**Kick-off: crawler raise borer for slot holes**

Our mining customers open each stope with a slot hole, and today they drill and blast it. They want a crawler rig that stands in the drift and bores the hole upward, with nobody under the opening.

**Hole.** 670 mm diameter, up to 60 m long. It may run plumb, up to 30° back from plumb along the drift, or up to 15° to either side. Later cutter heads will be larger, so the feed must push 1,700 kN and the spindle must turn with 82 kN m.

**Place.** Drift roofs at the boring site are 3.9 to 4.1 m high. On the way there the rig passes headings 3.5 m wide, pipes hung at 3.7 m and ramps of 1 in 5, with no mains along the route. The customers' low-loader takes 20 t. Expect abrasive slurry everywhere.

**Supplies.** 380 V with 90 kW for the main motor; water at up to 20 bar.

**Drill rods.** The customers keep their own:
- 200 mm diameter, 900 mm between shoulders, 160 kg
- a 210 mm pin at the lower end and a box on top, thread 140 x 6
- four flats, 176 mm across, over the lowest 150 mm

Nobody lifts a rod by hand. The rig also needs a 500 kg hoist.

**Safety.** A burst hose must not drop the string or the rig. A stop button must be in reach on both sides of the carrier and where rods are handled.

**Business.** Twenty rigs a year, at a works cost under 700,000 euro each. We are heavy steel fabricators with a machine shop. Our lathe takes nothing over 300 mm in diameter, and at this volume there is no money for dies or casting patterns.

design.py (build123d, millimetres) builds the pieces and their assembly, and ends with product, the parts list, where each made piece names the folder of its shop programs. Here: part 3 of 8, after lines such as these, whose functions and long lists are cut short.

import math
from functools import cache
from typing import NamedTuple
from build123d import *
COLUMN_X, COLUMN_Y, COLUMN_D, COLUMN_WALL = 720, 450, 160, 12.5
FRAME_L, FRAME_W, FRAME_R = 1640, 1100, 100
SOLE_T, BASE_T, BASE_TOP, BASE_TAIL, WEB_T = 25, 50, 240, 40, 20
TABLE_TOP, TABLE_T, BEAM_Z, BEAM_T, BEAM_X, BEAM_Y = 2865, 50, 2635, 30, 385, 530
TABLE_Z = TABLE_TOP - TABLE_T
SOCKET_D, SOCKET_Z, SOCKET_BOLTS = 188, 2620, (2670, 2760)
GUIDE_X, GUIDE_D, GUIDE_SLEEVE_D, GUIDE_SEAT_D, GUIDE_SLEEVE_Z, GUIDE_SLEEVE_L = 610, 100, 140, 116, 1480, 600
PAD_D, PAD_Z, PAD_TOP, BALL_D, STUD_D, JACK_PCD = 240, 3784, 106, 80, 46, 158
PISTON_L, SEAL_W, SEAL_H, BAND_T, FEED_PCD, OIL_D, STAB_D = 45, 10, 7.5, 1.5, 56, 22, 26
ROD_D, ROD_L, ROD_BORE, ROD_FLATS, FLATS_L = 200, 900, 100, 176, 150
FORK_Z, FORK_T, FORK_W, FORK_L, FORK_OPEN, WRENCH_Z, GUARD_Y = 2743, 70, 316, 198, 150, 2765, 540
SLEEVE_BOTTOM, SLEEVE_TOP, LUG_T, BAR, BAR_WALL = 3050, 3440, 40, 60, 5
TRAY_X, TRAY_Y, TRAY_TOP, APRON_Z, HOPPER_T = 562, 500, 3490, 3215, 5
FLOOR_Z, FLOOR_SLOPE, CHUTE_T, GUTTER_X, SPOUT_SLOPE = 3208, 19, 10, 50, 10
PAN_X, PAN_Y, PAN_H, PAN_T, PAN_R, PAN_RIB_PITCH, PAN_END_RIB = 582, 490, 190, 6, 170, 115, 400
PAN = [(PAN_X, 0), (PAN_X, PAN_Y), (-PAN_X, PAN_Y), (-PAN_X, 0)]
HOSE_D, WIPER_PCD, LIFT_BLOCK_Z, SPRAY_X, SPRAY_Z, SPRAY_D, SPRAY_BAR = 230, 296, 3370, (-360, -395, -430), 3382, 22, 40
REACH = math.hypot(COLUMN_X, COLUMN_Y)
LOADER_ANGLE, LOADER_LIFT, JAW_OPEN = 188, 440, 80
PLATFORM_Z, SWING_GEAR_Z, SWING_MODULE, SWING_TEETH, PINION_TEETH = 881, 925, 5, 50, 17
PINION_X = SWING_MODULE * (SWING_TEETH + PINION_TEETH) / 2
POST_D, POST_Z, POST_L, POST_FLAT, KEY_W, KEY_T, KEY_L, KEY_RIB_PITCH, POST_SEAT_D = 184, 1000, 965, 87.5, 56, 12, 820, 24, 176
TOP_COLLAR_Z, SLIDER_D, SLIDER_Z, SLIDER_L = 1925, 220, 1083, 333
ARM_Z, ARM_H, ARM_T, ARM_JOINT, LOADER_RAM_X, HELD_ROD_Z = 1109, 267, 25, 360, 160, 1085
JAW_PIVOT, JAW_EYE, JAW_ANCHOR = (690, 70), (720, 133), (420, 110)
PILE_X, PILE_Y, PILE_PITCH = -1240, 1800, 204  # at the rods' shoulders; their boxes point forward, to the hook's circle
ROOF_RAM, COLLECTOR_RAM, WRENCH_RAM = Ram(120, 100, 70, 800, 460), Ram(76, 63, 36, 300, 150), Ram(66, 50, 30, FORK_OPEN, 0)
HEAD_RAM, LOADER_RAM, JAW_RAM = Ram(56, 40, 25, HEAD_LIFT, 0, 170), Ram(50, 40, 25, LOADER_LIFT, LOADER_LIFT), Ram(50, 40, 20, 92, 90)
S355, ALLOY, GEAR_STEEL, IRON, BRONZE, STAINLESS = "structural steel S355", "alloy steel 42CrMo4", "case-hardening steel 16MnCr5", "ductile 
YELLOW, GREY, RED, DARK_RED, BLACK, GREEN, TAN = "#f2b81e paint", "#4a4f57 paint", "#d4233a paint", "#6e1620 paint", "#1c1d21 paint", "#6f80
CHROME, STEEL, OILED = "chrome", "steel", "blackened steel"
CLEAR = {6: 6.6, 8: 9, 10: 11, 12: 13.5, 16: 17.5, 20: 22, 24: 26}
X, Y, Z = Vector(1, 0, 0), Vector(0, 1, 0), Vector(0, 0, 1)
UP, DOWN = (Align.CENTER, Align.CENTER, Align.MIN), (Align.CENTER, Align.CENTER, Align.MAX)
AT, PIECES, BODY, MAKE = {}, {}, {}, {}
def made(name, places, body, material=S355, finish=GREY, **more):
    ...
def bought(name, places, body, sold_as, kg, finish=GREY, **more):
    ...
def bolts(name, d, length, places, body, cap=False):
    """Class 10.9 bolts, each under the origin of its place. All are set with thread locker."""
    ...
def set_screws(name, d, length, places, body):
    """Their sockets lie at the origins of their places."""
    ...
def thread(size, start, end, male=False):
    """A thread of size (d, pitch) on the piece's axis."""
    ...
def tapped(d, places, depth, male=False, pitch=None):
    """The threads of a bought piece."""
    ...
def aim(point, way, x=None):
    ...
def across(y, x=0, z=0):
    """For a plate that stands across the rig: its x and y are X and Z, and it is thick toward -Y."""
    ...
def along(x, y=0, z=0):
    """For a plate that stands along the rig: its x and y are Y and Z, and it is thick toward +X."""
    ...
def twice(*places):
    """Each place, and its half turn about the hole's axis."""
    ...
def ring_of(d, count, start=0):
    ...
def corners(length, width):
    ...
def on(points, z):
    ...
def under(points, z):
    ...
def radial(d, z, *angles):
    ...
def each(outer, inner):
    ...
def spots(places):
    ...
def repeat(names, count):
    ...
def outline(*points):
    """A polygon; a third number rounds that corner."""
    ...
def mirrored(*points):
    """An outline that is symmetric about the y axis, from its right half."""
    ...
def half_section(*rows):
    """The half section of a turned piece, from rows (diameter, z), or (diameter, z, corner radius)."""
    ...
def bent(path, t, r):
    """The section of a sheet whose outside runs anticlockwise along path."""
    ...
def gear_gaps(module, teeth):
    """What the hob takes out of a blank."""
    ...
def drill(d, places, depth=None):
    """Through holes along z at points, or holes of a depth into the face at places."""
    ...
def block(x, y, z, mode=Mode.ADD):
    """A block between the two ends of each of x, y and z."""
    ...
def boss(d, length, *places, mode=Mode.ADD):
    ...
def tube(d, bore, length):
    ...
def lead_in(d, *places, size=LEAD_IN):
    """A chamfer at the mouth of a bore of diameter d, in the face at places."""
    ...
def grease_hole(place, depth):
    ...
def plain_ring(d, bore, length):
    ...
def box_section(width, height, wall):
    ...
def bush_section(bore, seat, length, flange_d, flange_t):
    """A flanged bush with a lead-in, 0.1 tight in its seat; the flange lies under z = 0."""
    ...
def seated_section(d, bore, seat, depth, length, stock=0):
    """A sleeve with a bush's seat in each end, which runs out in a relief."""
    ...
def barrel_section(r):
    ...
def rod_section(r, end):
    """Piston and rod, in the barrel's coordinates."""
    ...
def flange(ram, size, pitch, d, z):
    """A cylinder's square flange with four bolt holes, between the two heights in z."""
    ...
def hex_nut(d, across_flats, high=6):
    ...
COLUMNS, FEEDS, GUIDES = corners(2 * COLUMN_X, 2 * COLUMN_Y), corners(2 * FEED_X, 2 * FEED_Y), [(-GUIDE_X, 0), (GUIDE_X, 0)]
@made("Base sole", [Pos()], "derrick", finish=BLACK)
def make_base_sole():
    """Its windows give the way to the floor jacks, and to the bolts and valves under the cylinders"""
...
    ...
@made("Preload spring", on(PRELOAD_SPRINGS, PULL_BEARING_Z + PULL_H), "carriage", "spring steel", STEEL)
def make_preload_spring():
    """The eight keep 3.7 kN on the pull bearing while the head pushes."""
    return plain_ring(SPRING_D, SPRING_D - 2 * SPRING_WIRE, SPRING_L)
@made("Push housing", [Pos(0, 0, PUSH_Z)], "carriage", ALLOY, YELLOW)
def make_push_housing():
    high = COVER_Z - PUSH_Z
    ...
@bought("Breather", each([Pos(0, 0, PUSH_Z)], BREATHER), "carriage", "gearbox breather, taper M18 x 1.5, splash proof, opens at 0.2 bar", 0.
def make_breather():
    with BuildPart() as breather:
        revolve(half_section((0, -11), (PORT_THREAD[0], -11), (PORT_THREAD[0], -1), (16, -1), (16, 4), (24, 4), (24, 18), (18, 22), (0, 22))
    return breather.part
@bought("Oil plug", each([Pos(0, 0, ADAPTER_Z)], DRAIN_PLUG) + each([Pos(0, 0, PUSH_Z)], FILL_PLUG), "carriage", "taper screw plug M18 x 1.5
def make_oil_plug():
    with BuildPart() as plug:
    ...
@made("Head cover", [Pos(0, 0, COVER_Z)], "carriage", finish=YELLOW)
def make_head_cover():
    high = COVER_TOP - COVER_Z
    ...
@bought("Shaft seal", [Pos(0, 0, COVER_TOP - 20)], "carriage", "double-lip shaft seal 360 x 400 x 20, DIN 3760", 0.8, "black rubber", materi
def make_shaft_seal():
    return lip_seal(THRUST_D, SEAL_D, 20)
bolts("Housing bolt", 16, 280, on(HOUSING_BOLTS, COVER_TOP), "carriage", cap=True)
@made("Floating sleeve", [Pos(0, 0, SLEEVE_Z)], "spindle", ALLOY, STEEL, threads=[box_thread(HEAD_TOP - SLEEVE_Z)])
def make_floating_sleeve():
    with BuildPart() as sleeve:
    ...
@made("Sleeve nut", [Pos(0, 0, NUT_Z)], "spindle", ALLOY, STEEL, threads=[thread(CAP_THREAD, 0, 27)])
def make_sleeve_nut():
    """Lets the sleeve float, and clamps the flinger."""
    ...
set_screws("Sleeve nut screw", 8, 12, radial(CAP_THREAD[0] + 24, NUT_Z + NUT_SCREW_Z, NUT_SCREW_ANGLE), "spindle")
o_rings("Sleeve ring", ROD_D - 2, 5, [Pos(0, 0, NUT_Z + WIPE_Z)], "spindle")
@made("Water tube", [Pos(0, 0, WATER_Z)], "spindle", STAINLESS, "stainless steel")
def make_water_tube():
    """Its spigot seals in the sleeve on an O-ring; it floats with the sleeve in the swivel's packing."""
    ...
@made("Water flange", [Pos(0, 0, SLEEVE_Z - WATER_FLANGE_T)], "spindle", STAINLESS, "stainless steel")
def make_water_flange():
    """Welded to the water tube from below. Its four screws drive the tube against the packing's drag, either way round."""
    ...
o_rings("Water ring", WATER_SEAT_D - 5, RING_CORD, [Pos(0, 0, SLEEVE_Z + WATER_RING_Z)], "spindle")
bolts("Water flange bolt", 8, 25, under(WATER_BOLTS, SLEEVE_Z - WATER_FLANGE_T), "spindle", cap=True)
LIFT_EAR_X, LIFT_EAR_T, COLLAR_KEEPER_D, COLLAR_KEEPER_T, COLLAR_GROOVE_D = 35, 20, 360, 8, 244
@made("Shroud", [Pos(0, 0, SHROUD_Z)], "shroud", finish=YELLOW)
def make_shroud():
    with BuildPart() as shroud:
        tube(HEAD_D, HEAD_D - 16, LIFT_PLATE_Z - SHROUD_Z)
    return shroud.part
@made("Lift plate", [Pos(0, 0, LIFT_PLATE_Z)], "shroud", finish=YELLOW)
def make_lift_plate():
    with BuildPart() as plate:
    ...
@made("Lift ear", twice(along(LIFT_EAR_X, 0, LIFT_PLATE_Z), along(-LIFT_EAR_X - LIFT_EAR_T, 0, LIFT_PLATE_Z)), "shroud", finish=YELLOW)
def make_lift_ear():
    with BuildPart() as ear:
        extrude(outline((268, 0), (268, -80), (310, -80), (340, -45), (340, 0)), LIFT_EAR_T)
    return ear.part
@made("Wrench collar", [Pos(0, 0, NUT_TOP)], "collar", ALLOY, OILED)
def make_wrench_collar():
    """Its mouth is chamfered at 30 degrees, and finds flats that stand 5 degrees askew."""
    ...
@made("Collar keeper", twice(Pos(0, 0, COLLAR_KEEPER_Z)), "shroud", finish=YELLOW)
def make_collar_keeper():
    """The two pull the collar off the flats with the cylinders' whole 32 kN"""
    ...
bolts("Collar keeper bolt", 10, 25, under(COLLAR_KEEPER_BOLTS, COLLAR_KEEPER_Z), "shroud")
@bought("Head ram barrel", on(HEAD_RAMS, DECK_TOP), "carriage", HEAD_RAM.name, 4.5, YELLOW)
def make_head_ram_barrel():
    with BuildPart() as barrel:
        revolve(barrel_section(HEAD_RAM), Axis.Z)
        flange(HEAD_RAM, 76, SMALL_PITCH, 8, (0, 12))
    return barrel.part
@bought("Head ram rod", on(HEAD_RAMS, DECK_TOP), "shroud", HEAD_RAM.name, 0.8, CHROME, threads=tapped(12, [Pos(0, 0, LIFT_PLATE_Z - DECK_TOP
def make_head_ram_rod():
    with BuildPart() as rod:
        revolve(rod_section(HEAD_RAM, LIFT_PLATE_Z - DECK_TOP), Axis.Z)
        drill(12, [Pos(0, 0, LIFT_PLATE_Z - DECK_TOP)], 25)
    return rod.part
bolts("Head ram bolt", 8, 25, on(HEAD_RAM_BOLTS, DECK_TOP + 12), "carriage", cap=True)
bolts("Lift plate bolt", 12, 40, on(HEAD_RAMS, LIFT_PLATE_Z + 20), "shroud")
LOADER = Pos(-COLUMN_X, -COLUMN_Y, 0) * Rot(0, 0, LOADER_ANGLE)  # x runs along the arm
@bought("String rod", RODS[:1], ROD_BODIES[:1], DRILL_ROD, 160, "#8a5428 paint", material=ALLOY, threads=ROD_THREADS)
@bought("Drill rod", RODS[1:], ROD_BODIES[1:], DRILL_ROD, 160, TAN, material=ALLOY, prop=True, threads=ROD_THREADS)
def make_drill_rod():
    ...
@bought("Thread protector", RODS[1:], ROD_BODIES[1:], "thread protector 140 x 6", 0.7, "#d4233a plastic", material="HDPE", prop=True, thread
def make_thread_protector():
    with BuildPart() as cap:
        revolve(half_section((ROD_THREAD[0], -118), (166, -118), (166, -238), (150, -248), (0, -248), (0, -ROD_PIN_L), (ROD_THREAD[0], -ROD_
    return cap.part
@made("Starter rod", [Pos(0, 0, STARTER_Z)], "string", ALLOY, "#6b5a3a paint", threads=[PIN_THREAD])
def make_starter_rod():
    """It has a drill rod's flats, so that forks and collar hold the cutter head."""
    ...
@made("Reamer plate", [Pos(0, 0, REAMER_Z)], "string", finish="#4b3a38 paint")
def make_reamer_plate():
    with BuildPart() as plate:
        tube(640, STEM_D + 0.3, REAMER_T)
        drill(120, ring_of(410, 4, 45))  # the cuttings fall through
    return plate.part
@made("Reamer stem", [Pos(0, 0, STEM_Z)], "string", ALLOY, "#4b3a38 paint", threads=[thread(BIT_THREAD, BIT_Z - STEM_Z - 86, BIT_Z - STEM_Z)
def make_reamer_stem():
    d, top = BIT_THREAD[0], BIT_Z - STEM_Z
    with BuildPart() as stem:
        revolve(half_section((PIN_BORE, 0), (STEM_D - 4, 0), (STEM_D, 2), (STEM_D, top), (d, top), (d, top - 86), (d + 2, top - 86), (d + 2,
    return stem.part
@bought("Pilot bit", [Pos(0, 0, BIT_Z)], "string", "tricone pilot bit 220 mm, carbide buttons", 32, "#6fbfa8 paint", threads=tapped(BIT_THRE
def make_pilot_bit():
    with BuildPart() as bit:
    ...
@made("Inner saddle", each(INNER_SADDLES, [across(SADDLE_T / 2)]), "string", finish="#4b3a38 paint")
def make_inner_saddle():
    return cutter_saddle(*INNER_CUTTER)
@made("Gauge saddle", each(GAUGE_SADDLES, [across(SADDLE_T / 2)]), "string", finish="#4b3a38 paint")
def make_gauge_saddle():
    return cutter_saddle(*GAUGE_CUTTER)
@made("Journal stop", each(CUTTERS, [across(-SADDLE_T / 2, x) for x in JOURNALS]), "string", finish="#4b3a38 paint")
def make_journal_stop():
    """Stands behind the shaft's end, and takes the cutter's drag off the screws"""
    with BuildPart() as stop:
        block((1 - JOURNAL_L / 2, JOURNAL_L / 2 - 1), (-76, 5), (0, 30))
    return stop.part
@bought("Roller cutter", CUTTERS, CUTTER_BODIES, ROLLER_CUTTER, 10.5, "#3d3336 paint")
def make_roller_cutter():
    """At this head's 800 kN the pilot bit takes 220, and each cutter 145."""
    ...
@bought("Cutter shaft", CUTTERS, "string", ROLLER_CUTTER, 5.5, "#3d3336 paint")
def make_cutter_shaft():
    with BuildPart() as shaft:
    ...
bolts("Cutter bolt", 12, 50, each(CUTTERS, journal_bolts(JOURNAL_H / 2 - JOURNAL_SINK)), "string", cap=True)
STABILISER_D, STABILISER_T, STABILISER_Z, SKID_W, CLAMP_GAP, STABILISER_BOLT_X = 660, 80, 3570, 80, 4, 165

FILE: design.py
@made("Stabiliser half", twice(Pos(0, 0, STABILISER_Z)), "string", "wear steel 450 HB", "#4b3a38 paint")
def make_stabiliser_half():
    """Two clamp round the string, and their skids run on the hole's wall. They go on over the lowered collector, above rod guide and wiper: this pair under the cutter head once the first rod is in,
    and a pair on every eighth rod after it. That leaves 7.2 m of string free, which buckles at 2900 kN"""
    with BuildPart() as half:
        with BuildSketch():
            Circle(ROD_D / 2 + 35)
            Rectangle(STABILISER_D + 10, SKID_W)
            Rectangle(SKID_W, STABILISER_D + 10)
            Circle(STABILISER_D / 2, mode=Mode.INTERSECT)
            Circle(ROD_D / 2, mode=Mode.SUBTRACT)
            split(bisect_by=Plane((0, CLAMP_GAP / 2, 0), z_dir=Y))
        extrude(amount=STABILISER_T)
        for d, x in ((CLEAR[20], STABILISER_BOLT_X), (20, -STABILISER_BOLT_X)):
            drill(d, [aim((x, SKID_W / 2, STABILISER_T / 2), Y)], SKID_W / 2)
    return half.part


STABILISER_BOLTS = twice(aim((STABILISER_BOLT_X, SKID_W / 2, STABILISER_Z + STABILISER_T / 2), Y, X))
bolts("Stabiliser bolt", 20, 80, STABILISER_BOLTS, "string")


@made("Rod cradle", [across(PILE_Y - y, PILE_X) for y in (260, 760)], "carrier", finish=BLACK)
def make_rod_cradle():
    with BuildPart() as cradle:
        block((-340, 340), (0, 120), (0, 40))
        drill(ROD_D, [(PILE_PITCH * k, 150) for k in (-1, 0, 1)])
    return cradle.part


# ---------------------------------------------------------------- table, with its wrench and the roof jacks

JACK_BOLTS, LIFT_PITCH = spots(each(on(COLUMNS, 0), on(ring_of(JACK_PCD, 4, 45), 0))), 84
LIFT_BOLTS = spots(each(on(GUIDES, 0), on(corners(LIFT_PITCH, LIFT_PITCH), 0)))
BEAM_H, BEAM_OUT = TABLE_Z - BEAM_Z - BEAM_T, 700
ROD_GUIDE_BOLTS, ROD_GUIDE_T, ROD_GUIDE_BORE, ROD_GUIDE_LEAD = corners(190, 330), 40, ROD_D + 4, 4
SHUT_SWITCHES = twice(Pos(148, -12, TABLE_TOP))
LAMP_X, LAMP_Y, LAMP_FEET = 450, 480, [(-52, 0), (52, 0)]


@made("Table plate", [Pos(0, 0, TABLE_Z)], "derrick")
def make_table_plate():
    with BuildPart() as plate:
        with BuildSketch():
            RectangleRounded(FRAME_L, FRAME_W, FRAME_R)
        extrude(amount=TABLE_T)
        Hole(130)
        drill(ROOF_RAM.outer + 1, COLUMNS)
        drill(COLLECTOR_RAM.outer + 1, GUIDES)
        drill(16, on(JACK_BOLTS, TABLE_T), 35)
        drill(10, on(LIFT_BOLTS, TABLE_T), 28)
        drill(16, on(ROD_GUIDE_BOLTS, TABLE_T), 35)
        drill(12, spots(SHUT_SWITCHES))
    return plate.part

@made("Rod guide", [Pos(0, 0, TABLE_TOP)], "derrick", ALLOY, OILED)
def make_rod_guide():
    """A hardened wear plate. It steadies the string above the head, and takes the cutters' side load while a hole is begun"""
    with BuildPart() as guide:
        with BuildSketch():
            RectangleRounded(270, 400, 30)
        extrude(amount=ROD_GUIDE_T)
        Hole(ROD_GUIDE_BORE / 2)
        lead_in(ROD_GUIDE_BORE, Pos(0, 0, ROD_GUIDE_T), Rot(180, 0, 0), size=ROD_GUIDE_LEAD)
        drill(CLEAR[16], ROD_GUIDE_BOLTS)
    return guide.part


bolts("Rod guide bolt", 16, 65, on(ROD_GUIDE_BOLTS, TABLE_TOP + ROD_GUIDE_T), "derrick")


@made("Column socket", each(COLUMN_PLACES, [Pos(0, 0, SOCKET_Z)]), "derrick")
def make_column_socket():
    with BuildPart() as socket:
        high = TABLE_Z - SOCKET_Z
        revolve(half_section((COLUMN_D + 5, 0), (SOCKET_D, 0), (SOCKET_D, high - 10), (SOCKET_D - 20, high), (COLUMN_D + 1, high), (COLUMN_D + 1, 4)), Axis.Z)  # chamfered for the weld
        drill(CLEAR[16], [along(SOCKET_D / 2, 0, z - SOCKET_Z) for z in SOCKET_BOLTS], 17)
    return socket.part


bolts("Column bolt", 16, 30, each(COLUMN_PLACES, [along(SOCKET_D / 2, 0, z) for z in SOCKET_BOLTS]), "derrick")


@made("Beam floor", twice(Pos(0, 0, BEAM_Z)), "derrick")
def make_beam_floor():
    with BuildPart() as floor:
        extrude(outline((BEAM_X, -BEAM_Y), (665, -BEAM_Y), (665, -370), (BEAM_OUT, -370), (BEAM_OUT, 370), (665, 370), (665, BEAM_Y), (BEAM_X, BEAM_Y)), BEAM_T)
        drill(SOCKET_D + 0.4, COLUMNS)
        drill(CLEAR[24], GUIDES)
        drill(8, each(under([(LAMP_X, -LAMP_Y), (LAMP_X, LAMP_Y)], 0), on(LAMP_FEET, 0)), 22)
    return floor.part


LAMPS = under([(-LAMP_X, -LAMP_Y), (LAMP_X, -LAMP_Y)], BEAM_Z)


@bought("Work lamp", LAMPS, "derrick", "LED work lamp 24 V 20 W, IP69K", 0.7, "aluminium")
def make_work_lamp():
    with BuildPart() as lamp:
        block((-62, 62), (-15, 15), (0, 5))
        block((-15, 15), (-12, 12), (5, 20))
        with BuildSketch(Plane.XZ), Locations((0, 58)):
            RectangleRounded(84, 80, 12)
        extrude(amount=28, both=True)
        with BuildSketch(Plane.XZ.offset(-28)), Locations((0, 58)):
            RectangleRounded(70, 66, 7)
        extrude(amount=3, mode=Mode.SUBTRACT)  # the lens
        drill(CLEAR[8], LAMP_FEET)
    return lamp.part


bolts("Lamp screw", 8, 20, each(LAMPS, on(LAMP_FEET, 5)), "derrick", cap=True)


@made("Beam web", twice(along(BEAM_X, 0, BEAM_Z + BEAM_T)), "derrick")
def make_beam_web():
    with BuildPart() as web:
        block((WEB_T - BEAM_Y, BEAM_Y - WEB_T), (0, BEAM_H), (0, WEB_T))
        drill(60, [(y, BEAM_H / 2) for y in (-300, 300)])  # for hoses
    return web.part


@made("Beam side", twice(along(BEAM_OUT - WEB_T, 0, BEAM_Z + BEAM_T)), "derrick")
def make_beam_side():
    with BuildPart() as side:
        block((-355, 355), (0, BEAM_H), (0, WEB_T))
        drill(60, [(y, BEAM_H / 2) for y in (-150, 150)])  # for hoses
    return side.part


@made("Beam end", twice(*[across(y, BEAM_X, BEAM_Z + BEAM_T) for y in (WEB_T - BEAM_Y, BEAM_Y)]), "derrick")
def make_beam_end():
    with BuildPart() as end:
        block((0, 260), (0, BEAM_H), (0, WEB_T))
        block((0, 35), (BEAM_H / 2 - 20, BEAM_H / 2 + 20), (0, WEB_T), Mode.SUBTRACT)
    return end.part


RAIL_W, WRENCH_PITCH, WRENCH_VALVE_X, FORK_BODIES = 50, 72, 70, ["front fork", "rear fork"]
WRENCH_RAMS = twice(aim((0, -GUARD_Y - 45, WRENCH_Z), Y, X))
WRENCH_BOLTS, FORK_BACK = corners(WRENCH_PITCH, WRENCH_PITCH), FORK_OPEN + 2 + FORK_L


@made("Fork rail", twice(along(FORK_W / 2 + 1, 0, FORK_Z)), "derrick")
def make_fork_rail():
    with BuildPart() as rail:
        block((-360, 360), (0, TABLE_Z - FORK_Z), (0, RAIL_W))
        drill(12, [(y, 36) for y in (-300, 300)])  # for the switches
    return rail.part


@made("Rail backer", twice(along(FORK_W / 2 + 1 + RAIL_W, 0, FORK_Z)), "derrick")
def make_rail_backer():
    """Stands behind the rail where the forks bear on it, and takes their torque into the table"""
    with BuildPart() as backer:
        block((-150, 150), (0, TABLE_Z - FORK_Z), (0, 100))
    return backer.part


@made("Fork keeper", twice(Pos(0, 0, FORK_Z - 25)), "derrick")
def make_fork_keeper():
    with BuildPart() as keeper:
        block((FORK_W / 2 - 45, FORK_W / 2 + RAIL_W + 16), (-360, 360), (0, 25))
    return keeper.part


@made("Wrench fork", twice(Pos(0, -FORK_BACK, FORK_Z + 0.2)), FORK_BODIES, ALLOY, OILED)
def make_wrench_fork():
    """Each half takes three of the rod's flats."""
    gap = ROD_FLATS / 2 + 1
    with BuildPart() as fork:
        extrude(mirrored((FORK_W / 2, 0, 10), (FORK_W / 2, FORK_L, 10), (gap + 5, FORK_L), (gap, FORK_L - 8), (gap, FORK_L + 2 - gap, 20)), FORK_T)
        drill(20, [across(0, 0, WRENCH_Z - FORK_Z - 0.2)], 36)
    return fork.part


@made("Wrench guard", twice(across(WEB_T - GUARD_Y, 0, WRENCH_Z)), "derrick")
def make_wrench_guard():
    top = TABLE_Z - WRENCH_Z
    with BuildPart() as guard:
        extrude(mirrored((160, -130, 12), (160, top)), WEB_T)
        with BuildSketch():
            with Locations((-100, -42), (100, -42)):
                RectangleRounded(76, 130, 8)
        extrude(amount=WEB_T, mode=Mode.SUBTRACT)
        Hole(WRENCH_RAM.outer / 2 + 0.5)
        drill(8, WRENCH_BOLTS)
    return guard.part


@bought("Wrench barrel", WRENCH_RAMS, "derrick", WRENCH_RAM.name, 4.5)
def make_wrench_barrel():
    with BuildPart() as barrel:
        revolve(barrel_section(WRENCH_RAM), Axis.Z)
        flange(WRENCH_RAM, 92, WRENCH_PITCH, 8, (31, 45))
        block((WRENCH_RAM.outer / 2 - 8, WRENCH_VALVE_X + 25), (-24, 24), (-12, 20))  # its valve
    return barrel.part


WRENCH_END = GUARD_Y + 45 - FORK_BACK


@bought("Wrench rod", WRENCH_RAMS, FORK_BODIES, WRENCH_RAM.name, 1.5, CHROME, threads=tapped(20, [Pos(0, 0, WRENCH_END + 26)], 26, True))
def make_wrench_rod():
    with BuildPart() as rod:
        revolve(rod_section(WRENCH_RAM, WRENCH_END), Axis.Z)
        boss(20, 26, (0, 0, WRENCH_END))
    return rod.part


bolts("Wrench ram bolt", 8, 30, each(WRENCH_RAMS, under(WRENCH_BOLTS, 31)), "derrick", cap=True)


SWITCH, SWITCH_THREAD, SWITCH_L, SWITCH_SINK = "inductive proximity switch M12 x 1, long body, embeddable, extended range 4 mm (3.2 assured), 24 V 0.2 W, IP67", (12, 1), 65, 0.2
FORK_SWITCH_NUTS, COLLAR_SWITCH_NUT = twice(along(FORK_W / 2 + 1 + RAIL_W, -300, FORK_Z + 36)) + SHUT_SWITCHES, along(HEAD_RIB_X + HEAD_RIB_T, *COLLAR_SWITCH)
COLLAR_SWITCH_AT, SWITCH_THREADS = along(LIFT_EAR_X + LIFT_EAR_T + 2, *COLLAR_SWITCH), [thread(SWITCH_THREAD, 0, SWITCH_L, True)]


@bought("Collar switch", [COLLAR_SWITCH_AT], "carriage", SWITCH, 0.04, "brass", threads=SWITCH_THREADS)
@bought("Fork switch", each(FORK_SWITCH_NUTS, [Pos(0, 0, SWITCH_SINK - TABLE_T)]), "derrick", SWITCH, 0.04, "brass", threads=SWITCH_THREADS)
def make_switch():
    """Each is screwed in until its face is 2.2 mm at most from the steel that it sees, and locked by its nut. Those in the rails see the forks open. Those in the table see their tips home,
    and the head unscrews only then. That on the head sees a lift ear, with the wrench collar down"""
    with BuildPart() as switch:
        revolve(half_section((0, 0), (SWITCH_THREAD[0], 0), (SWITCH_THREAD[0], SWITCH_L), (10, SWITCH_L), (10, SWITCH_L + 10), (0, SWITCH_L + 10)), Axis.Z)
    return switch.part

@bought("Switch nut", [*FORK_SWITCH_NUTS, COLLAR_SWITCH_NUT], BODY["Fork switch"] + ["carriage"], "lock nut M12 x 1", 0.004, "brass", threads=[thread(SWITCH_THREAD, 0, 4)])
def make_switch_nut():
    return hex_nut(SWITCH_THREAD[0], 17, 4)


JACK_BODIES, PAD_BODIES = [f"roof jack {k + 1}" for k in range(4)], [f"pad {k + 1}" for k in range(4)]
JACK_Z = TABLE_TOP + 20 - ROOF_RAM.length


@bought("Roof jack barrel", on(COLUMNS, JACK_Z), "derrick", ROOF_RAM.name, 34)
def make_roof_jack_barrel():
    with BuildPart() as barrel:
        revolve(barrel_section(ROOF_RAM), Axis.Z)
        top = ROOF_RAM.length
        revolve(half_section((ROOF_RAM.outer, top - 20), (SOCKET_D, top - 20), (SOCKET_D, top), (ROOF_RAM.outer, top)), Axis.Z)
        drill(CLEAR[16], ring_of(JACK_PCD, 4, 45))
    return barrel.part


ROD_END_Z, STUD_L, STUD_GROOVE_Z, STUD_GROOVE_D = -58, 108, -80, STUD_D - 4  # from the ball's centre
STUD_SCREW = radial(ROOF_RAM.rod, PAD_Z + STUD_GROOVE_Z - JACK_Z, 90)


@bought("Roof jack rod", on(COLUMNS, JACK_Z), JACK_BODIES, ROOF_RAM.name, 40, CHROME, threads=tapped(8, STUD_SCREW, 12))
def make_roof_jack_rod():
    end = PAD_Z + ROD_END_Z - JACK_Z
    with BuildPart() as rod:
        revolve(rod_section(ROOF_RAM, end), Axis.Z)
        drill(STUD_D + 0.1, [Pos(0, 0, end)], STUD_L + ROD_END_Z)
        lead_in(STUD_D + 0.1, Pos(0, 0, end))
        drill(8, STUD_SCREW, 13)
    return rod.part


bolts("Roof jack bolt", 16, 45, on(JACK_BOLTS, TABLE_TOP + 20), "derrick")
PADS, PAD_NECK, PAD_MOUTH_Z, PAD_RING_Z, PAD_POCKET_D, PAD_SCREWS = on(COLUMNS, PAD_Z), 124, -6, -19, 34, ring_of(104, 4, 45)


@made("Ball stud", PADS, JACK_BODIES, ALLOY, "zinc steel")
def make_ball_stud():
    """It goes in after the collector, whose bushes would not pass its ball. It stands on the floor of the rod's bore, and a set screw in its groove keeps it"""
    with BuildPart() as stud:
        Sphere(BALL_D / 2)
        Cylinder(BALL_D / 2 - 0.05, BALL_D - 6, mode=Mode.INTERSECT)
        revolve(half_section((0, -STUD_L), (STUD_D - 2, -STUD_L), (STUD_D, 1 - STUD_L), *groove(STUD_D, STUD_GROOVE_D, STUD_GROOVE_Z - 5, 10), (STUD_D, 0), (0, 0)), Axis.Z)
    return stud.part


@made("Roof pad", PADS, PAD_BODIES, finish=RED)
def make_roof_pad():
    """It swivels 35 degrees on the ball, so it lies flat on the roof at every angle that is bored, and its rim bites into the rock. A pocket over the ball holds grease."""
    top, seat = PAD_TOP, BALL_D + 0.2
    with BuildPart() as pad:
        revolve(half_section((seat, PAD_MOUTH_Z), (PAD_NECK, PAD_MOUTH_Z), (PAD_NECK, 10), (PAD_D, top - 24), (PAD_D, top - 6), (PAD_D - 12, top), (PAD_D - 16, top), (PAD_D - 40, top - 12), (0, top - 12),
                             (0, 44), (PAD_POCKET_D, 44), (PAD_POCKET_D, 0), (seat, 0)), Axis.Z)
        Sphere(seat / 2, arc_size1=0, align=UP, mode=Mode.SUBTRACT)
        drill(6, under(PAD_SCREWS, PAD_MOUTH_Z), 16)
    return pad.part


@made("Pad ring", PADS, PAD_BODIES, finish=RED)
def make_pad_ring():
    """Keeps the pad on the ball; its mouth flares for the stud's neck."""
    with BuildPart() as ring:
        revolve(half_section((BALL_D + 0.2, PAD_MOUTH_Z), (BALL_D - 3.4, -12.5), (BALL_D + 6, PAD_RING_Z), (PAD_NECK - 4, PAD_RING_Z), (PAD_NECK, PAD_RING_Z + 2), (PAD_NECK, PAD_MOUTH_Z)), Axis.Z)
        drill(CLEAR[6], PAD_SCREWS)
    return ring.part


bolts("Pad screw", 6, 25, each(PADS, under(PAD_SCREWS, PAD_RING_Z)), repeat(PAD_BODIES, len(PAD_SCREWS)), cap=True)
set_screws("Stud screw", 8, 12, each(PADS, radial(STUD_GROOVE_D + 24, STUD_GROOVE_Z, 90)), JACK_BODIES)

# ---------------------------------------------------------------- cuttings collector

POST_X, POST_Y, LUG_Z = TRAY_X - BAR / 2, TRAY_Y - BAR / 2, SLEEVE_BOTTOM + LUG_T
COLLECTOR_SLEEVE_D, COLLECTOR_SEAT_D, PAN_Z = 144, 86, TRAY_TOP + 10
SIDE_X = TRAY_X - BAR


@made("Collector post", on(corners(2 * POST_X, 2 * POST_Y), LUG_Z), "collector", finish=YELLOW)
def make_collector_post():
    with BuildPart() as post:
        extrude(box_section(BAR, BAR, BAR_WALL), TRAY_TOP - LUG_Z)
    return post.part


@made("Collector cross bar", twice(along(-SIDE_X, -POST_Y, TRAY_TOP - BAR / 2)), "collector", finish=YELLOW)
def make_collector_cross_bar():
    with BuildPart() as bar:
        extrude(box_section(BAR, BAR, BAR_WALL), 2 * SIDE_X)
    return bar.part


@made("Collector side bar", twice(across(TRAY_Y - BAR, POST_X, TRAY_TOP - BAR / 2)), "collector", finish=YELLOW)
def make_collector_side_bar():
    with BuildPart() as bar:
        extrude(box_section(BAR, BAR, BAR_WALL), 2 * (TRAY_Y - BAR))
    return bar.part


# The hopper is a chute: its floor falls to the spout, two steeper slopes close in from the sides
HOPPER_X, HOPPER_Y, FALL = SIDE_X - HOPPER_T, TRAY_Y - BAR - HOPPER_T, math.tan(math.radians(FLOOR_SLOPE))
HOPPER_HIGH, HOPPER_LOW, CHUTE = FLOOR_Z + HOPPER_Y * FALL, FLOOR_Z - HOPPER_Y * FALL, Pos(0, 0, FLOOR_Z) * Rot(-FLOOR_SLOPE, 0, 0)
SIDE_SLOPE = math.degrees(math.atan2(HOPPER_HIGH - HOPPER_LOW, HOPPER_X - GUTTER_X))
SPOUT_D, SPOUT_L, OUTLET_Z = HOSE_D - 10, 160, HOPPER_LOW + HOSE_D / 2 - 8
SPOUT = Pos(0, TRAY_Y - BAR, OUTLET_Z) * Rot(-90 - SPOUT_SLOPE, 0, 0)
WIPER_BOLTS, WIPER_T, WIPER_RING_T = ring_of(WIPER_PCD, 6), 10, 15


def rod_slot(length, width):
    """Where the rod passes the sloping floor and its wiper."""
    with BuildSketch() as slot, Locations((0, (CHUTE_T + WIPER_T / 2) * FALL)):
        SlotOverall(length, width, rotation=90)
    return slot.sketch


@made("Hopper", [CHUTE * Pos(0, 0, -CHUTE_T)], "collector", finish=YELLOW)
def make_hopper():
    half, short = math.hypot(HOPPER_Y, HOPPER_Y * FALL), CHUTE_T * FALL
    with BuildPart() as hopper:
        extrude(mirrored((HOPPER_X - (HOPPER_X - GUTTER_X) * short / (2 * half), short - half), (GUTTER_X, half)), CHUTE_T)
        extrude(rod_slot(250, 226), CHUTE_T, mode=Mode.SUBTRACT)
        drill(10, WIPER_BOLTS)
    return hopper.part


@made("Hopper slope", [Pos(s * GUTTER_X, HOPPER_Y, HOPPER_LOW) * Rot(0, s * (90 - SIDE_SLOPE) - 90, 0) * Pos(0, 0, -s * CHUTE_T / 2) for s in (-1, 1)], "collector", finish=YELLOW)
def make_hopper_slope():
    full = math.hypot(HOPPER_X - GUTTER_X, HOPPER_HIGH - HOPPER_LOW)
    wide = full - CHUTE_T * math.tan(math.radians(SIDE_SLOPE))
    with BuildPart() as slope:
        extrude(outline((0, 0), (wide, 0), (wide, -2 * HOPPER_Y * wide / full)), CHUTE_T / 2, both=True)
    return slope.part


@made("Hopper side", [along(-SIDE_X), along(HOPPER_X)], "collector", finish=YELLOW)
def make_hopper_side():
    with BuildPart() as side:
        block((-HOPPER_Y, HOPPER_Y), (APRON_Z, TRAY_TOP), (0, HOPPER_T))
    return side.part


@made("Hopper front", [across(-HOPPER_Y)], "collector", finish=YELLOW)
def make_hopper_front():
    with BuildPart() as front:
        block((-SIDE_X, SIDE_X), (APRON_Z, TRAY_TOP), (0, HOPPER_T))
        drill(SPRAY_D + 0.2, [(x, SPRAY_Z) for x in SPRAY_X])
    return front.part


@made("Hopper stiffener", [along(s * 465 - 4, -HOPPER_Y - HOPPER_T) for s in (-1, 1)], "collector", finish=YELLOW)
def make_hopper_stiffener():
    with BuildPart() as rib:
        extrude(outline((0, APRON_Z), (0, TRAY_TOP - BAR), (-10, TRAY_TOP - BAR), (-45, TRAY_TOP - BAR - 35), (-45, APRON_Z)), 8)
    return rib.part


@made("Hopper back", [across(TRAY_Y - BAR)], "collector", finish=YELLOW)
def make_hopper_back():
    with BuildPart() as back:
        extrude(mirrored((GUTTER_X + 10, HOPPER_LOW - 15), (SIDE_X, HOPPER_HIGH - 20), (SIDE_X, TRAY_TOP)), HOPPER_T)
        drill(SPOUT_D - 10, [(0, OUTLET_Z)])
    return back.part


@made("Hopper spout", [SPOUT], "collector", finish=YELLOW)
def make_hopper_spout():
    with BuildPart() as spout:
        boss(SPOUT_D, SPOUT_L + 30, (0, 0, -30))
        Hole(SPOUT_D / 2 - 5)
        split(bisect_by=Plane(Rot(SPOUT_SLOPE, 0, 0)))
    return spout.part


@made("Spray socket", [aim((x, -HOPPER_Y, SPRAY_Z), -Y) for x in SPRAY_X], "collector", finish=YELLOW)
def make_spray_socket():
    with BuildPart() as socket:
        tube(SPRAY_D, SPRAY_D - 8, 25)
    return socket.part


SPRAY_WALL = 4


@made("Spray bar", [along(-HOPPER_X, SPRAY_BAR / 2 - HOPPER_Y, SPRAY_Z)], "collector", finish=YELLOW)
def make_spray_bar():
    """Nine jets across the whole width wash the cuttings to the spout"""
    with BuildPart() as bar:
        extrude(box_section(SPRAY_BAR, SPRAY_BAR, SPRAY_WALL), 2 * HOPPER_X)
        drill(SPRAY_D - 8, [aim((-SPRAY_BAR / 2, 0, HOPPER_X + x), -X) for x in SPRAY_X], SPRAY_WALL)
        drill(4.5, [aim((SPRAY_BAR / 2, 0, HOPPER_X + 112 * k), X) for k in range(-4, 5)], SPRAY_WALL)
    return bar.part


@made("Hopper rib", [along(x - 5) for x in (-330, -215, 215, 330)], "collector", finish=YELLOW)
def make_hopper_rib():
    below = FLOOR_Z - CHUTE_T * math.hypot(1, FALL)
    with BuildPart() as rib:
        extrude(outline((-HOPPER_Y, APRON_Z), (-125, APRON_Z), (-125, below + 125 * FALL), (-HOPPER_Y, below + HOPPER_Y * FALL)), 10)
    return rib.part


@made("Rod wiper", [CHUTE * Pos(0, 0, -CHUTE_T - WIPER_T)], "collector", "rubber NR", "black rubber")
def make_rod_wiper():
    """Drawn free: its lip stretches over the rod."""
    with BuildPart() as wiper:
        Cylinder(165, WIPER_T, align=UP)
        extrude(rod_slot(207, ROD_D - 5), WIPER_T, mode=Mode.SUBTRACT)
        drill(CLEAR[10], WIPER_BOLTS)
    return wiper.part


WIPER_RING = CHUTE * Pos(0, 0, -CHUTE_T - WIPER_T - WIPER_RING_T)


@made("Wiper ring", [WIPER_RING], "collector", finish=YELLOW)
def make_wiper_ring():
    with BuildPart() as clamp:
        Cylinder(170, WIPER_RING_T, align=UP)
        extrude(rod_slot(250, 226), WIPER_RING_T, mode=Mode.SUBTRACT)
        drill(CLEAR[10], WIPER_BOLTS)
    return clamp.part


bolts("Wiper bolt", 10, 35, each([WIPER_RING], under(WIPER_BOLTS, 0)), "collector")


@made("Pan floor", [Pos(0, 0, TRAY_TOP)], "collector", finish=YELLOW)
def make_pan_floor():
    with BuildPart() as floor:
        with BuildSketch():
            RectangleRounded(2 * PAN_X, 2 * PAN_Y + 100, PAN_R)
            RectangleRounded(2 * SIDE_X - 40, 860, 60, mode=Mode.SUBTRACT)
        extrude(amount=10)
    return floor.part


@made("Pan wall", twice(Pos(0, 0, PAN_Z)), "collector", finish=YELLOW)
def make_pan_wall():
    with BuildPart() as wall:
        extrude(bent(PAN, PAN_T, PAN_R), PAN_H)
    return wall.part


@made("Pan rim", [Pos(0, 0, PAN_Z + PAN_H)], "collector", finish=YELLOW)
def make_pan_rim():
    with BuildPart() as rim:
        with BuildSketch():
            RectangleRounded(2 * PAN_X + 8, 2 * PAN_Y + 8, PAN_R + PAN_T + 4)
            RectangleRounded(2 * PAN_X - 40, 2 * PAN_Y - 40, PAN_R + PAN_T - 20, mode=Mode.SUBTRACT)
        extrude(amount=10)
    return rim.part


@made("Pan rib", twice(*[along(x - 5, PAN_Y, PAN_Z) for x in (-PAN_END_RIB, *[PAN_RIB_PITCH * k for k in range(-2, 3)], PAN_END_RIB)]), "collector", finish=YELLOW)
def make_pan_rib():
    with BuildPart() as rib:
        extrude(outline((0, 0), (46, 0), (46, 8), (6, 100), (0, 100)), 10)
    return rib.part


def lug_places(z):
    return [Pos(x, y, z + LUG_T / 2) * Rot(0, 180 * (x > 0), 0) for x, y in COLUMNS]


def sleeve_lug(reach):
    with BuildPart() as lug:
        block((40, reach), (-50, 50), (-LUG_T / 2, LUG_T / 2))
        Hole(COLLECTOR_SLEEVE_D / 2 + 0.2)
    return lug.part


@made("Upper lug", lug_places(SLEEVE_TOP - LUG_T), "collector", finish=YELLOW)
def make_upper_lug():
    return sleeve_lug(COLUMN_X - TRAY_X)


@made("Lower lug", lug_places(SLEEVE_BOTTOM), "collector", finish=YELLOW)
def make_lower_lug():
    return sleeve_lug(COLUMN_X - SIDE_X)


COLLECTOR_NIPPLE = radial(132, (SLEEVE_TOP - SLEEVE_BOTTOM) / 2, 0)


@made("Collector sleeve", each(COLUMN_PLACES, [Pos(0, 0, SLEEVE_BOTTOM)]), "collector", finish=YELLOW)
def make_collector_sleeve():
    length, d = SLEEVE_TOP - SLEEVE_BOTTOM, COLLECTOR_SLEEVE_D
    with BuildPart() as sleeve:
        revolve(seated_section(d, 80, COLLECTOR_SEAT_D, 62, length), Axis.Z)
        revolve(half_section((132, LUG_T), (d, LUG_T), (d, length - LUG_T), (132, length - LUG_T)), Axis.Z, mode=Mode.SUBTRACT)
        grease_hole(*COLLECTOR_NIPPLE, 27)
    return sleeve.part


@made("Collector bush", on(COLUMNS, SLEEVE_BOTTOM) + under(COLUMNS, SLEEVE_TOP), "collector", BRONZE, "bronze")
def make_collector_bush():
    with BuildPart() as bush:
        revolve(bush_section(ROOF_RAM.rod + 0.6, COLLECTOR_SEAT_D, 60, 98, 4), Axis.Z)
    return bush.part


@made("Lift block", twice(Pos(GUIDE_X, 0, LIFT_BLOCK_Z)), "collector", finish=YELLOW)
def make_lift_block():
    with BuildPart() as lift:
        extrude(outline((TRAY_X - GUIDE_X, -70), (45, -45, 15), (45, 45, 15), (TRAY_X - GUIDE_X, 70)), 100)
        Hole(CLEAR[16] / 2)
    return lift.part


LIFT_Z = TABLE_TOP - 150


@bought("Collector barrel", on(GUIDES, LIFT_Z), "derrick", COLLECTOR_RAM.name, 8, YELLOW)
def make_collector_barrel():
    with BuildPart() as barrel:
        flange(COLLECTOR_RAM, 108, LIFT_PITCH, 10, (TABLE_TOP - LIFT_Z, TABLE_TOP - LIFT_Z + 15))
        revolve(barrel_section(COLLECTOR_RAM), Axis.Z)
    return barrel.part


@bought("Collector rod", on(GUIDES, LIFT_Z), "collector", COLLECTOR_RAM.name, 4.5, CHROME, threads=tapped(16, [Pos(0, 0, LIFT_BLOCK_Z - LIFT_Z)], 36))
def make_collector_rod():
    with BuildPart() as rod:
        revolve(rod_section(COLLECTOR_RAM, LIFT_BLOCK_Z - LIFT_Z), Axis.Z)
        drill(16, [Pos(0, 0, LIFT_BLOCK_Z - LIFT_Z)], 36)
    return rod.part


bolts("Collector ram bolt", 10, 35, on(LIFT_BOLTS, TABLE_TOP + 15), "derrick", cap=True)
bolts("Lift block bolt", 16, 130, on(GUIDES, LIFT_BLOCK_Z + 100), "collector")

# ---------------------------------------------------------------- rod loader

PLATFORM = Pos(-COLUMN_X, -COLUMN_Y, PLATFORM_Z) * Rot(0, 0, LOADER_ANGLE)
SWING_MOTOR = PLATFORM * Pos(PINION_X, 0, 0)
SWING_BOLTS, PLATFORM_T, GEAR_H = [(0, -53), (0, 53)], 40, 40
ORBITAL = "orbital hydraulic motor 400 cc with brake and encoder 24 V 0.5 W, 21 MPa, SAE A flange"


GUARD_END, GUARD_W, GUARD_R, GUARD_T, GUARD_H, GUARD_LID_T, GUARD_POST_D, GUARD_POSTS = 235, 280, 90, 3, 46, 4, 17, [(180, -95), (180, 95)]
GUARD_L, GUARD_AT = GUARD_END + GUARD_W / 2, PLATFORM * Pos(0, 0, PLATFORM_T)
GUARD_WALL = [(GUARD_W / 2, 0), (GUARD_W / 2, GUARD_L / 2), (-GUARD_W / 2, GUARD_L / 2), (-GUARD_W / 2, 0)]
PLATFORM_SLEEVE_D, PLATFORM_SLEEVE_WALL, PLATFORM_SLEEVE_L = 185, 14, 220


def platform_outline():
    half, r = GUARD_W / 2, GUARD_R + GUARD_T
    return outline((-half, -half, r), (GUARD_END, -half, r), (GUARD_END, half, r), (-half, half, r))


@made("Loader platform", [PLATFORM], "derrick")
def make_loader_platform():
    with BuildPart() as platform:
        extrude(platform_outline(), PLATFORM_T)
        Hole(COLUMN_D / 2 + 0.2)
        drill(83, [(PINION_X, 0)])
        drill(12, [(PINION_X + x, y) for x, y in SWING_BOLTS])
        drill(8, GUARD_POSTS)
    return platform.part


@made("Platform sleeve", [PLATFORM * Pos(0, 0, -PLATFORM_SLEEVE_L)], "derrick")
def make_platform_sleeve():
    """It carries the platform, and is welded to the column round its foot and through two holes; so no bead lies under the loader's bush."""
    with BuildPart() as sleeve:
        tube(PLATFORM_SLEEVE_D, COLUMN_D + 0.4, PLATFORM_SLEEVE_L)
        drill(22, [at for z in (40, 100) for at in radial(PLATFORM_SLEEVE_D, z, 95)], PLATFORM_SLEEVE_WALL)  # for plug welds
    return sleeve.part


@made("Platform gusset", [PLATFORM * Rot(0, 0, a) * across(6) for a in (-55, 55)], "derrick")
def make_platform_gusset():
    root = PLATFORM_SLEEVE_D / 2
    with BuildPart() as gusset:
        extrude(outline((root, 0), (root, -160), (root + 10, -160), (155, -12), (155, 0)), 12)
    return gusset.part


@made("Guard wall", each([GUARD_AT * Pos(GUARD_END - GUARD_L / 2, 0, 0) * Rot(0, 0, 90)], twice(Pos())), "derrick")
def make_guard_wall():
    with BuildPart() as wall:
        extrude(bent(GUARD_WALL, GUARD_T, GUARD_R), GUARD_H)
    return wall.part


@made("Guard lid", [GUARD_AT * Pos(0, 0, GUARD_H)], "derrick")
def make_guard_lid():
    """With its walls it shuts in gear and pinion; it leaves 2 mm round the gear's hub and the pinion's washer."""
    with BuildPart() as lid:
        extrude(platform_outline(), GUARD_LID_T)
        Hole(105)
        drill(48, [(PINION_X, 0)])
        drill(CLEAR[8], GUARD_POSTS)
    return lid.part


@made("Guard post", each([GUARD_AT], on(GUARD_POSTS, 0)), "derrick")
def make_guard_post():
    return plain_ring(GUARD_POST_D, CLEAR[8], GUARD_H)


bolts("Guard bolt", 8, 70, each([GUARD_AT], on(GUARD_POSTS, GUARD_H + GUARD_LID_T)), "derrick", cap=True)


@bought("Swing motor", [SWING_MOTOR], "derrick", ORBITAL, 12, BLACK)
def make_swing_motor():
    with BuildPart() as motor:
        with BuildSketch():
            SlotOverall(132, 60, rotation=90)
        extrude(amount=-16)
        revolve(half_section((0, -200), (76, -200), (84, -190), (84, 0), (82, 0), (82, 8), (32.2, 8), (32.2, -20), (44, -20), (44, -40), (0, -40)), Axis.Z)
        revolve(half_section((0, 0), (32.2, 0), (32.2, -20), (0, -20)), Axis.Z, mode=Mode.SUBTRACT)
        drill(CLEAR[12], SWING_BOLTS)
    return motor.part


SHAFT_AF, PINION_TOP = 26, SWING_GEAR_Z + GEAR_H - PLATFORM_Z


@bought("Swing motor shaft", [SWING_MOTOR], "pinion", ORBITAL, 1, STEEL, threads=tapped(8, [Pos(0, 0, PINION_TOP - 1)], 20))
def make_swing_motor_shaft():
    with BuildPart() as shaft:
        revolve(half_section((0, -39.9), (43.8, -39.9), (43.8, -20.1), (32, -20.1), (32, PINION_TOP - GEAR_H), (0, PINION_TOP - GEAR_H)), Axis.Z)
        with BuildSketch(Plane.XY.offset(PINION_TOP - GEAR_H)):
            RegularPolygon(SHAFT_AF / 2 - 0.03, 6, major_radius=False)
        extrude(amount=GEAR_H - 1)
        drill(8, [Pos(0, 0, PINION_TOP - 1)], 20)
    return shaft.part


bolts("Swing motor bolt", 12, 50, each([SWING_MOTOR], under(SWING_BOLTS, -16)), "derrick", cap=True)


def pinion_blank():
    with BuildPart() as blank:
        tube(SWING_MODULE * (PINION_TEETH + 2), SHAFT_AF, GEAR_H)
    return blank.part


@made("Swing pinion", [SWING_MOTOR * Pos(0, 0, PINION_TOP - GEAR_H)], "pinion", ALLOY, OILED)
def make_swing_pinion():
    with BuildPart() as pinion:
        add(pinion_blank())
        extrude(gear_gaps(SWING_MODULE, PINION_TEETH), GEAR_H, mode=Mode.SUBTRACT)
        with BuildSketch():
            RegularPolygon(SHAFT_AF / 2, 6, major_radius=False)
        extrude(amount=GEAR_H, mode=Mode.SUBTRACT)
    return pinion.part


bolts("Pinion bolt", 8, 20, [SWING_MOTOR * Pos(0, 0, PINION_TOP + 4)], "pinion")


@made("Pinion washer", [SWING_MOTOR * Pos(0, 0, PINION_TOP)], "pinion", finish="zinc steel")
def make_pinion_washer():
    with BuildPart() as washer:
        tube(44, CLEAR[8], 4)
    return washer.part


def swing_gear_blank(stock=0):
    tip, top, seat = SWING_MODULE * (SWING_TEETH + 2), POST_Z - SWING_GEAR_Z, POST_SEAT_D - 2 * stock
    with BuildPart() as blank:
        revolve(half_section((POST_SEAT_D + 1, 0), (tip, 0), (tip, GEAR_H), (206, GEAR_H), (206, top - 3), (200, top), (166, top), (166, 46), (POST_SEAT_D + 2, 46), (POST_SEAT_D + 2, 41), (seat, 41), (seat, 1)), Axis.Z)
    return blank.part


@made("Swing gear", [LOADER * Pos(0, 0, SWING_GEAR_Z)], "loader", ALLOY)
def make_swing_gear():
    with BuildPart() as gear:
        add(swing_gear_blank())
        extrude(gear_gaps(SWING_MODULE, SWING_TEETH), GEAR_H, mode=Mode.SUBTRACT)
    return gear.part


COLLAR_BOLTS, POST_WALL, TOP_COLLAR_H, COLLAR_LAP = (150, 210, 270), 10, 100, POST_Z + POST_L - TOP_COLLAR_Z
COLLAR_NIPPLE = radial(214, 49, 100)


@made("Swing post", [LOADER * Pos(0, 0, POST_Z)], "loader")
def make_swing_post():
    """Ground, and masked for painting where the slider runs."""
    with BuildPart() as post:
        tube(POST_D, POST_D - 2 * POST_WALL, POST_L)
        block((-50, 50), (POST_FLAT, POST_D), (0, POST_L), Mode.SUBTRACT)
        drill(10, radial(POST_D, POST_L - COLLAR_LAP / 2, *COLLAR_BOLTS), POST_WALL + 1)
    return post.part


KEY_GROOVES = [346 + KEY_RIB_PITCH * k for k in range(18)]


@made("Swing key", [LOADER * aim((0, POST_FLAT, SLIDER_Z), Y, Z)], "loader", finish="#33363c paint")
def make_swing_key():
    """The slider runs on it; its cross grooves hold grease."""
    with BuildPart() as key:
        block((0, KEY_L), (-KEY_W / 2, KEY_W / 2), (0, KEY_T))
        with Locations(*[(x, 0, KEY_T) for x in KEY_GROOVES]):
            Box(8, KEY_W, 4, mode=Mode.SUBTRACT)
    return key.part


@made("Top collar", [LOADER * Pos(0, 0, TOP_COLLAR_Z)], "loader")
def make_top_collar():
    top, lap = TOP_COLLAR_H, COLLAR_LAP
    with BuildPart() as collar:
        revolve(half_section((POST_D + 0.3, 0), (214, 0), (214, top - 4), (206, top), (POST_SEAT_D + 1, top), (POST_SEAT_D, top - 1), (POST_SEAT_D, top - 42), (166, top - 42), (166, lap), (POST_D + 0.3, lap)), Axis.Z)
        drill(CLEAR[10], radial(214, lap / 2, *COLLAR_BOLTS), 16)
        grease_hole(*COLLAR_NIPPLE, 25)
    return collar.part


bolts("Collar bolt", 10, 25, each([LOADER], radial(214, TOP_COLLAR_Z + COLLAR_LAP / 2, *COLLAR_BOLTS)), "loader")


@made("Swing bush", [LOADER * Pos(0, 0, SWING_GEAR_Z), *each([LOADER], under([(0, 0)], TOP_COLLAR_Z + TOP_COLLAR_H))], "loader", BRONZE, "bronze")
def make_swing_bush():
    with BuildPart() as bush:
        revolve(bush_section(COLUMN_D + 0.5, POST_SEAT_D, 40, 200, SWING_GEAR_Z - PLATFORM_Z - PLATFORM_T), Axis.Z)
    return bush.part


HOLD_DOWN_H, HOLD_DOWN_D, HOLD_DOWN_BOLT_X, HOLD_DOWN_SEAT = 40, 230, 97, 28
HOLD_DOWNS = each([Pos(*COLUMNS[0], TOP_COLLAR_Z + TOP_COLLAR_H + 4.5)], twice(Rot(0, 0, 90)))
HOLD_DOWN_BOLT, HOLD_DOWN_TAP = aim((HOLD_DOWN_BOLT_X, HOLD_DOWN_SEAT, HOLD_DOWN_H / 2), Y), aim((-HOLD_DOWN_BOLT_X, CLAMP_GAP / 2, HOLD_DOWN_H / 2), -Y)


@bought("Hold-down collar", HOLD_DOWNS, "derrick", "half of a two-piece clamp collar 160 x 230 x 40", 3, threads=tapped(16, [HOLD_DOWN_TAP], 36))
def make_hold_down_collar():
    """Clamped on the column 0.5 mm over the upper bush. It holds the loader down with 50 kN, twice what the lift cylinder gives."""
    with BuildPart() as half:
        tube(HOLD_DOWN_D, COLUMN_D, HOLD_DOWN_H)
        split(bisect_by=Plane((0, CLAMP_GAP / 2, 0), z_dir=Y))
        boss(26, 60, HOLD_DOWN_BOLT, mode=Mode.SUBTRACT)
        drill(CLEAR[16], [HOLD_DOWN_BOLT], HOLD_DOWN_SEAT)
        drill(16, [HOLD_DOWN_TAP], 80)
    return half.part


bolts("Hold-down bolt", 16, 60, each(HOLD_DOWNS, [HOLD_DOWN_BOLT]), "derrick", cap=True)


@made("Lift lug", [LOADER * Pos(0, 0, TOP_COLLAR_Z)], "loader")
def make_lift_lug():
    with BuildPart() as lug:
        extrude(outline((70, -62), (LOADER_RAM_X + 32, -30, 20), (LOADER_RAM_X + 32, 30, 20), (70, 62)), ARM_T)
        Hole(107.2)
        drill(CLEAR[12], [(LOADER_RAM_X, 0)])
    return lug.part


@made("Collar lug", [LOADER * Pos(0, 0, TOP_COLLAR_Z) * Rot(0, 0, 180)], "loader", finish="#33363c paint")
def make_collar_lug():
    """The loader is slung from its eye when it is fitted."""
    with BuildPart() as lug:
        extrude(outline((95, -24), (220, -24, 20), (220, 24, 20), (95, 24)), ARM_T)
        Hole(107.2)
        drill(26, [(192, 0)])
    return lug.part


KEYWAY, SLIDER_BORE, BAND_W, SLIDER_NIPPLE = POST_FLAT + KEY_T + 0.5, POST_D + 1, 25, radial(SLIDER_D, SLIDER_L / 2, 60)
SLIDER_BANDS, SLIDER_AT = (12, SLIDER_L - 12 - BAND_W), LOADER * Pos(0, 0, SLIDER_Z) * Rot(0, 0, 90)


def keyway(length):
    block((0, KEYWAY), (-KEY_W / 2 - 0.25, KEY_W / 2 + 0.25), (0, length), Mode.SUBTRACT)


def slider_blank():
    grooves = [row for z in SLIDER_BANDS for row in groove(SLIDER_BORE, POST_D + 2 * BAND_T, z, BAND_W)]
    with BuildPart() as blank:
        revolve(half_section((SLIDER_BORE + 2, 0), (SLIDER_BORE, 1), *grooves, (SLIDER_BORE, SLIDER_L - 1), (SLIDER_BORE + 2, SLIDER_L), (SLIDER_D, SLIDER_L), (SLIDER_D, 0)), Axis.Z)
    return blank.part


@made("Slider", [SLIDER_AT], "arm")
def make_slider():
    with BuildPart() as slider:
        add(slider_blank())
        keyway(SLIDER_L)
        grease_hole(*SLIDER_NIPPLE, 19)
    return slider.part


@guide_band("Slider band", [SLIDER_AT * Pos(0, 0, z) for z in SLIDER_BANDS], "arm", POST_D, BAND_W)
def make_slider_band():
    with BuildPart() as band:
        tube(POST_D + 2 * BAND_T, POST_D + 0.1, BAND_W)
        keyway(BAND_W)
    return band.part


ARM_LEVELS, ARM_W, ARM_BOLTS, LOADER_RAM_Z = (ARM_Z, ARM_Z + ARM_H - ARM_T), 170, corners(124, 160), 980
ARM_INSIDE, ARM_MID = ARM_H - 2 * ARM_T, ARM_Z + ARM_H / 2


@made("Arm plate", [LOADER * Pos(0, 0, z) for z in ARM_LEVELS], "arm")
def make_arm_plate():
    with BuildPart() as plate:
        block((60, ARM_JOINT - WEB_T), (-ARM_W / 2, ARM_W / 2), (0, ARM_T))
        Hole(SLIDER_D / 2 + 0.2)
        drill(LOADER_RAM.outer + 1, [(LOADER_RAM_X, 0)])
        drill(8, [(LOADER_RAM_X + x, y) for x, y in corners(SMALL_PITCH, SMALL_PITCH)])
    return plate.part


ARM_WEB_T = 10


@made("Arm web", [LOADER * across(ARM_W / 2, 0, ARM_MID)], "arm")
def make_arm_web():
    with BuildPart() as web:
        block((math.sqrt(SLIDER_D ** 2 / 4 - (ARM_W / 2 - ARM_WEB_T) ** 2), ARM_JOINT - WEB_T), (-ARM_INSIDE / 2, ARM_INSIDE / 2), (0, ARM_WEB_T))
        with BuildSketch(), Locations((195, 0)):
            RectangleRounded(125, 185, 40)
        extrude(amount=ARM_WEB_T, mode=Mode.SUBTRACT)
    return web.part


def joint_plate(hole):
    with BuildPart() as plate:
        block((-ARM_W / 2, ARM_W / 2), (-ARM_H / 2, ARM_H / 2), (0, WEB_T))
        drill(hole, ARM_BOLTS)
    return plate.part


@made("Arm flange", [LOADER * along(ARM_JOINT - WEB_T, 0, ARM_MID)], "arm")
def make_arm_flange():
    return joint_plate(CLEAR[16])


@made("Gripper flange", [LOADER * along(ARM_JOINT, 0, ARM_MID)], "arm")
def make_gripper_flange():
    return joint_plate(16)


bolts("Arm bolt", 16, 40, each([LOADER * along(ARM_JOINT - WEB_T, 0, ARM_MID)], under(ARM_BOLTS, 0)), "arm", cap=True)
JAW_PIN_D, RAM_PIN_D = 25, 20


def round_rod(angle, r):
    """A point round the gripped rod; the angle runs from the arm toward the moving jaw."""
    return REACH - r * math.cos(math.radians(angle)), r * math.sin(math.radians(angle))


DIE_T, JAW_BORE, GRIPPER_FRONT, JAW_VALVE_BOLTS = 32, ROD_D + 6, 145, [(-18, 0), (18, 0)]  # the dies stand 3 mm proud of the plates
*DIES, JAW_DIE = [Pos(REACH, 0, 0) * Rot(0, 0, 180 - a) * Pos((ROD_D + DIE_T) / 2, 0, 0) for a in (-35, -120, 95)]
JAW_VALVE = aim((412, GRIPPER_FRONT, ARM_T / 2), Y, X)


@made("Gripper plate", [LOADER * Pos(0, 0, z) for z in ARM_LEVELS], "arm")
def make_gripper_plate():
    """Its end is the fixed jaw, whose heel stays clear of the rod's way out."""
    root = ARM_JOINT + WEB_T
    with BuildPart() as plate:
        extrude(outline((root, -ARM_W / 2), (660, -ARM_W / 2, 40), (*round_rod(-70, 160), 60), (*round_rod(-115, 160), 60), round_rod(-145, 135), round_rod(-145, 90), round_rod(-16, 90), (727, 50, 20), (725, 105, 25),
                        (520, 105, 40), (450, GRIPPER_FRONT, 20), (root, GRIPPER_FRONT)), ARM_T)
        drill(JAW_BORE, [(REACH, 0)])
        drill(JAW_PIN_D + 0.1, [JAW_PIVOT])
        drill(RAM_PIN_D + 0.1, [JAW_ANCHOR])
        drill(CLEAR[8], spots(DIES))
        drill(8, each([JAW_VALVE], on(JAW_VALVE_BOLTS, 0)), 20)
    return plate.part


@bought("Gripper valve", [LOADER * Pos(0, 0, ARM_Z) * JAW_VALVE], "arm", "sequence valve block, 35 MPa", 1, "zinc steel")
def make_gripper_valve():
    with BuildPart() as valve:
        block((-30, 30), (-60, 12), (0, 35))
        drill(CLEAR[8], JAW_VALVE_BOLTS)
    return valve.part


bolts("Gripper valve bolt", 8, 50, each(AT["Gripper valve"], on(JAW_VALVE_BOLTS, 35)), "arm", cap=True)


def die_ends(length, beyond=0):
    return [*under([(0, 0)], -beyond), Pos(0, 0, length + beyond)]


def die(length):
    """Its teeth are left out"""
    with BuildPart() as bar:
        block((-DIE_T / 2, DIE_T / 2), (-15, 15), (0, length))
        drill(8, die_ends(length), 20)
    return bar.part


@bought("Gripper die", each([LOADER * Pos(0, 0, ARM_Z + ARM_T)], DIES), "arm", "toothed and hardened die of a 200 mm pipe clamp", 1.6, OILED, threads=tapped(8, die_ends(ARM_INSIDE), 20))
def make_gripper_die():
    """The jaw's die clamps the rod against these two."""
    return die(ARM_INSIDE)


@made("Gripper web", [LOADER * across(-20, ARM_JOINT + WEB_T, ARM_Z + ARM_T)], "arm")
def make_gripper_web():
    with BuildPart() as web:
        block((0, 345), (0, ARM_INSIDE), (0, 12))
        with BuildSketch():
            with Locations((100, ARM_INSIDE / 2), (245, ARM_INSIDE / 2)):
                RectangleRounded(90, 130, 15)
        extrude(amount=12, mode=Mode.SUBTRACT)
    return web.part


JAW_Z, JAW_H = ARM_Z + ARM_T + 1, ARM_INSIDE - 2
JAW_INSIDE = JAW_H - 2 * ARM_T


@made("Jaw plate", [LOADER * Pos(0, 0, z) for z in (JAW_Z, JAW_Z + JAW_H - ARM_T)], "jaw", ALLOY, GREY)
def make_jaw_plate():
    with BuildPart() as plate:
        extrude(outline((655, 40, 25), (715, 35, 20), round_rod(55, 104), round_rod(75, 90), round_rod(108, 90), (*round_rod(108, 135), 10), (*round_rod(80, 158), 60), (705, 165, 25), (655, 95, 25)), ARM_T)
        drill(JAW_BORE, [(REACH, 0)])
        drill(JAW_PIN_D + 0.1, [JAW_PIVOT])
        drill(RAM_PIN_D, [JAW_EYE])
        drill(CLEAR[8], spots([JAW_DIE]))
    return plate.part
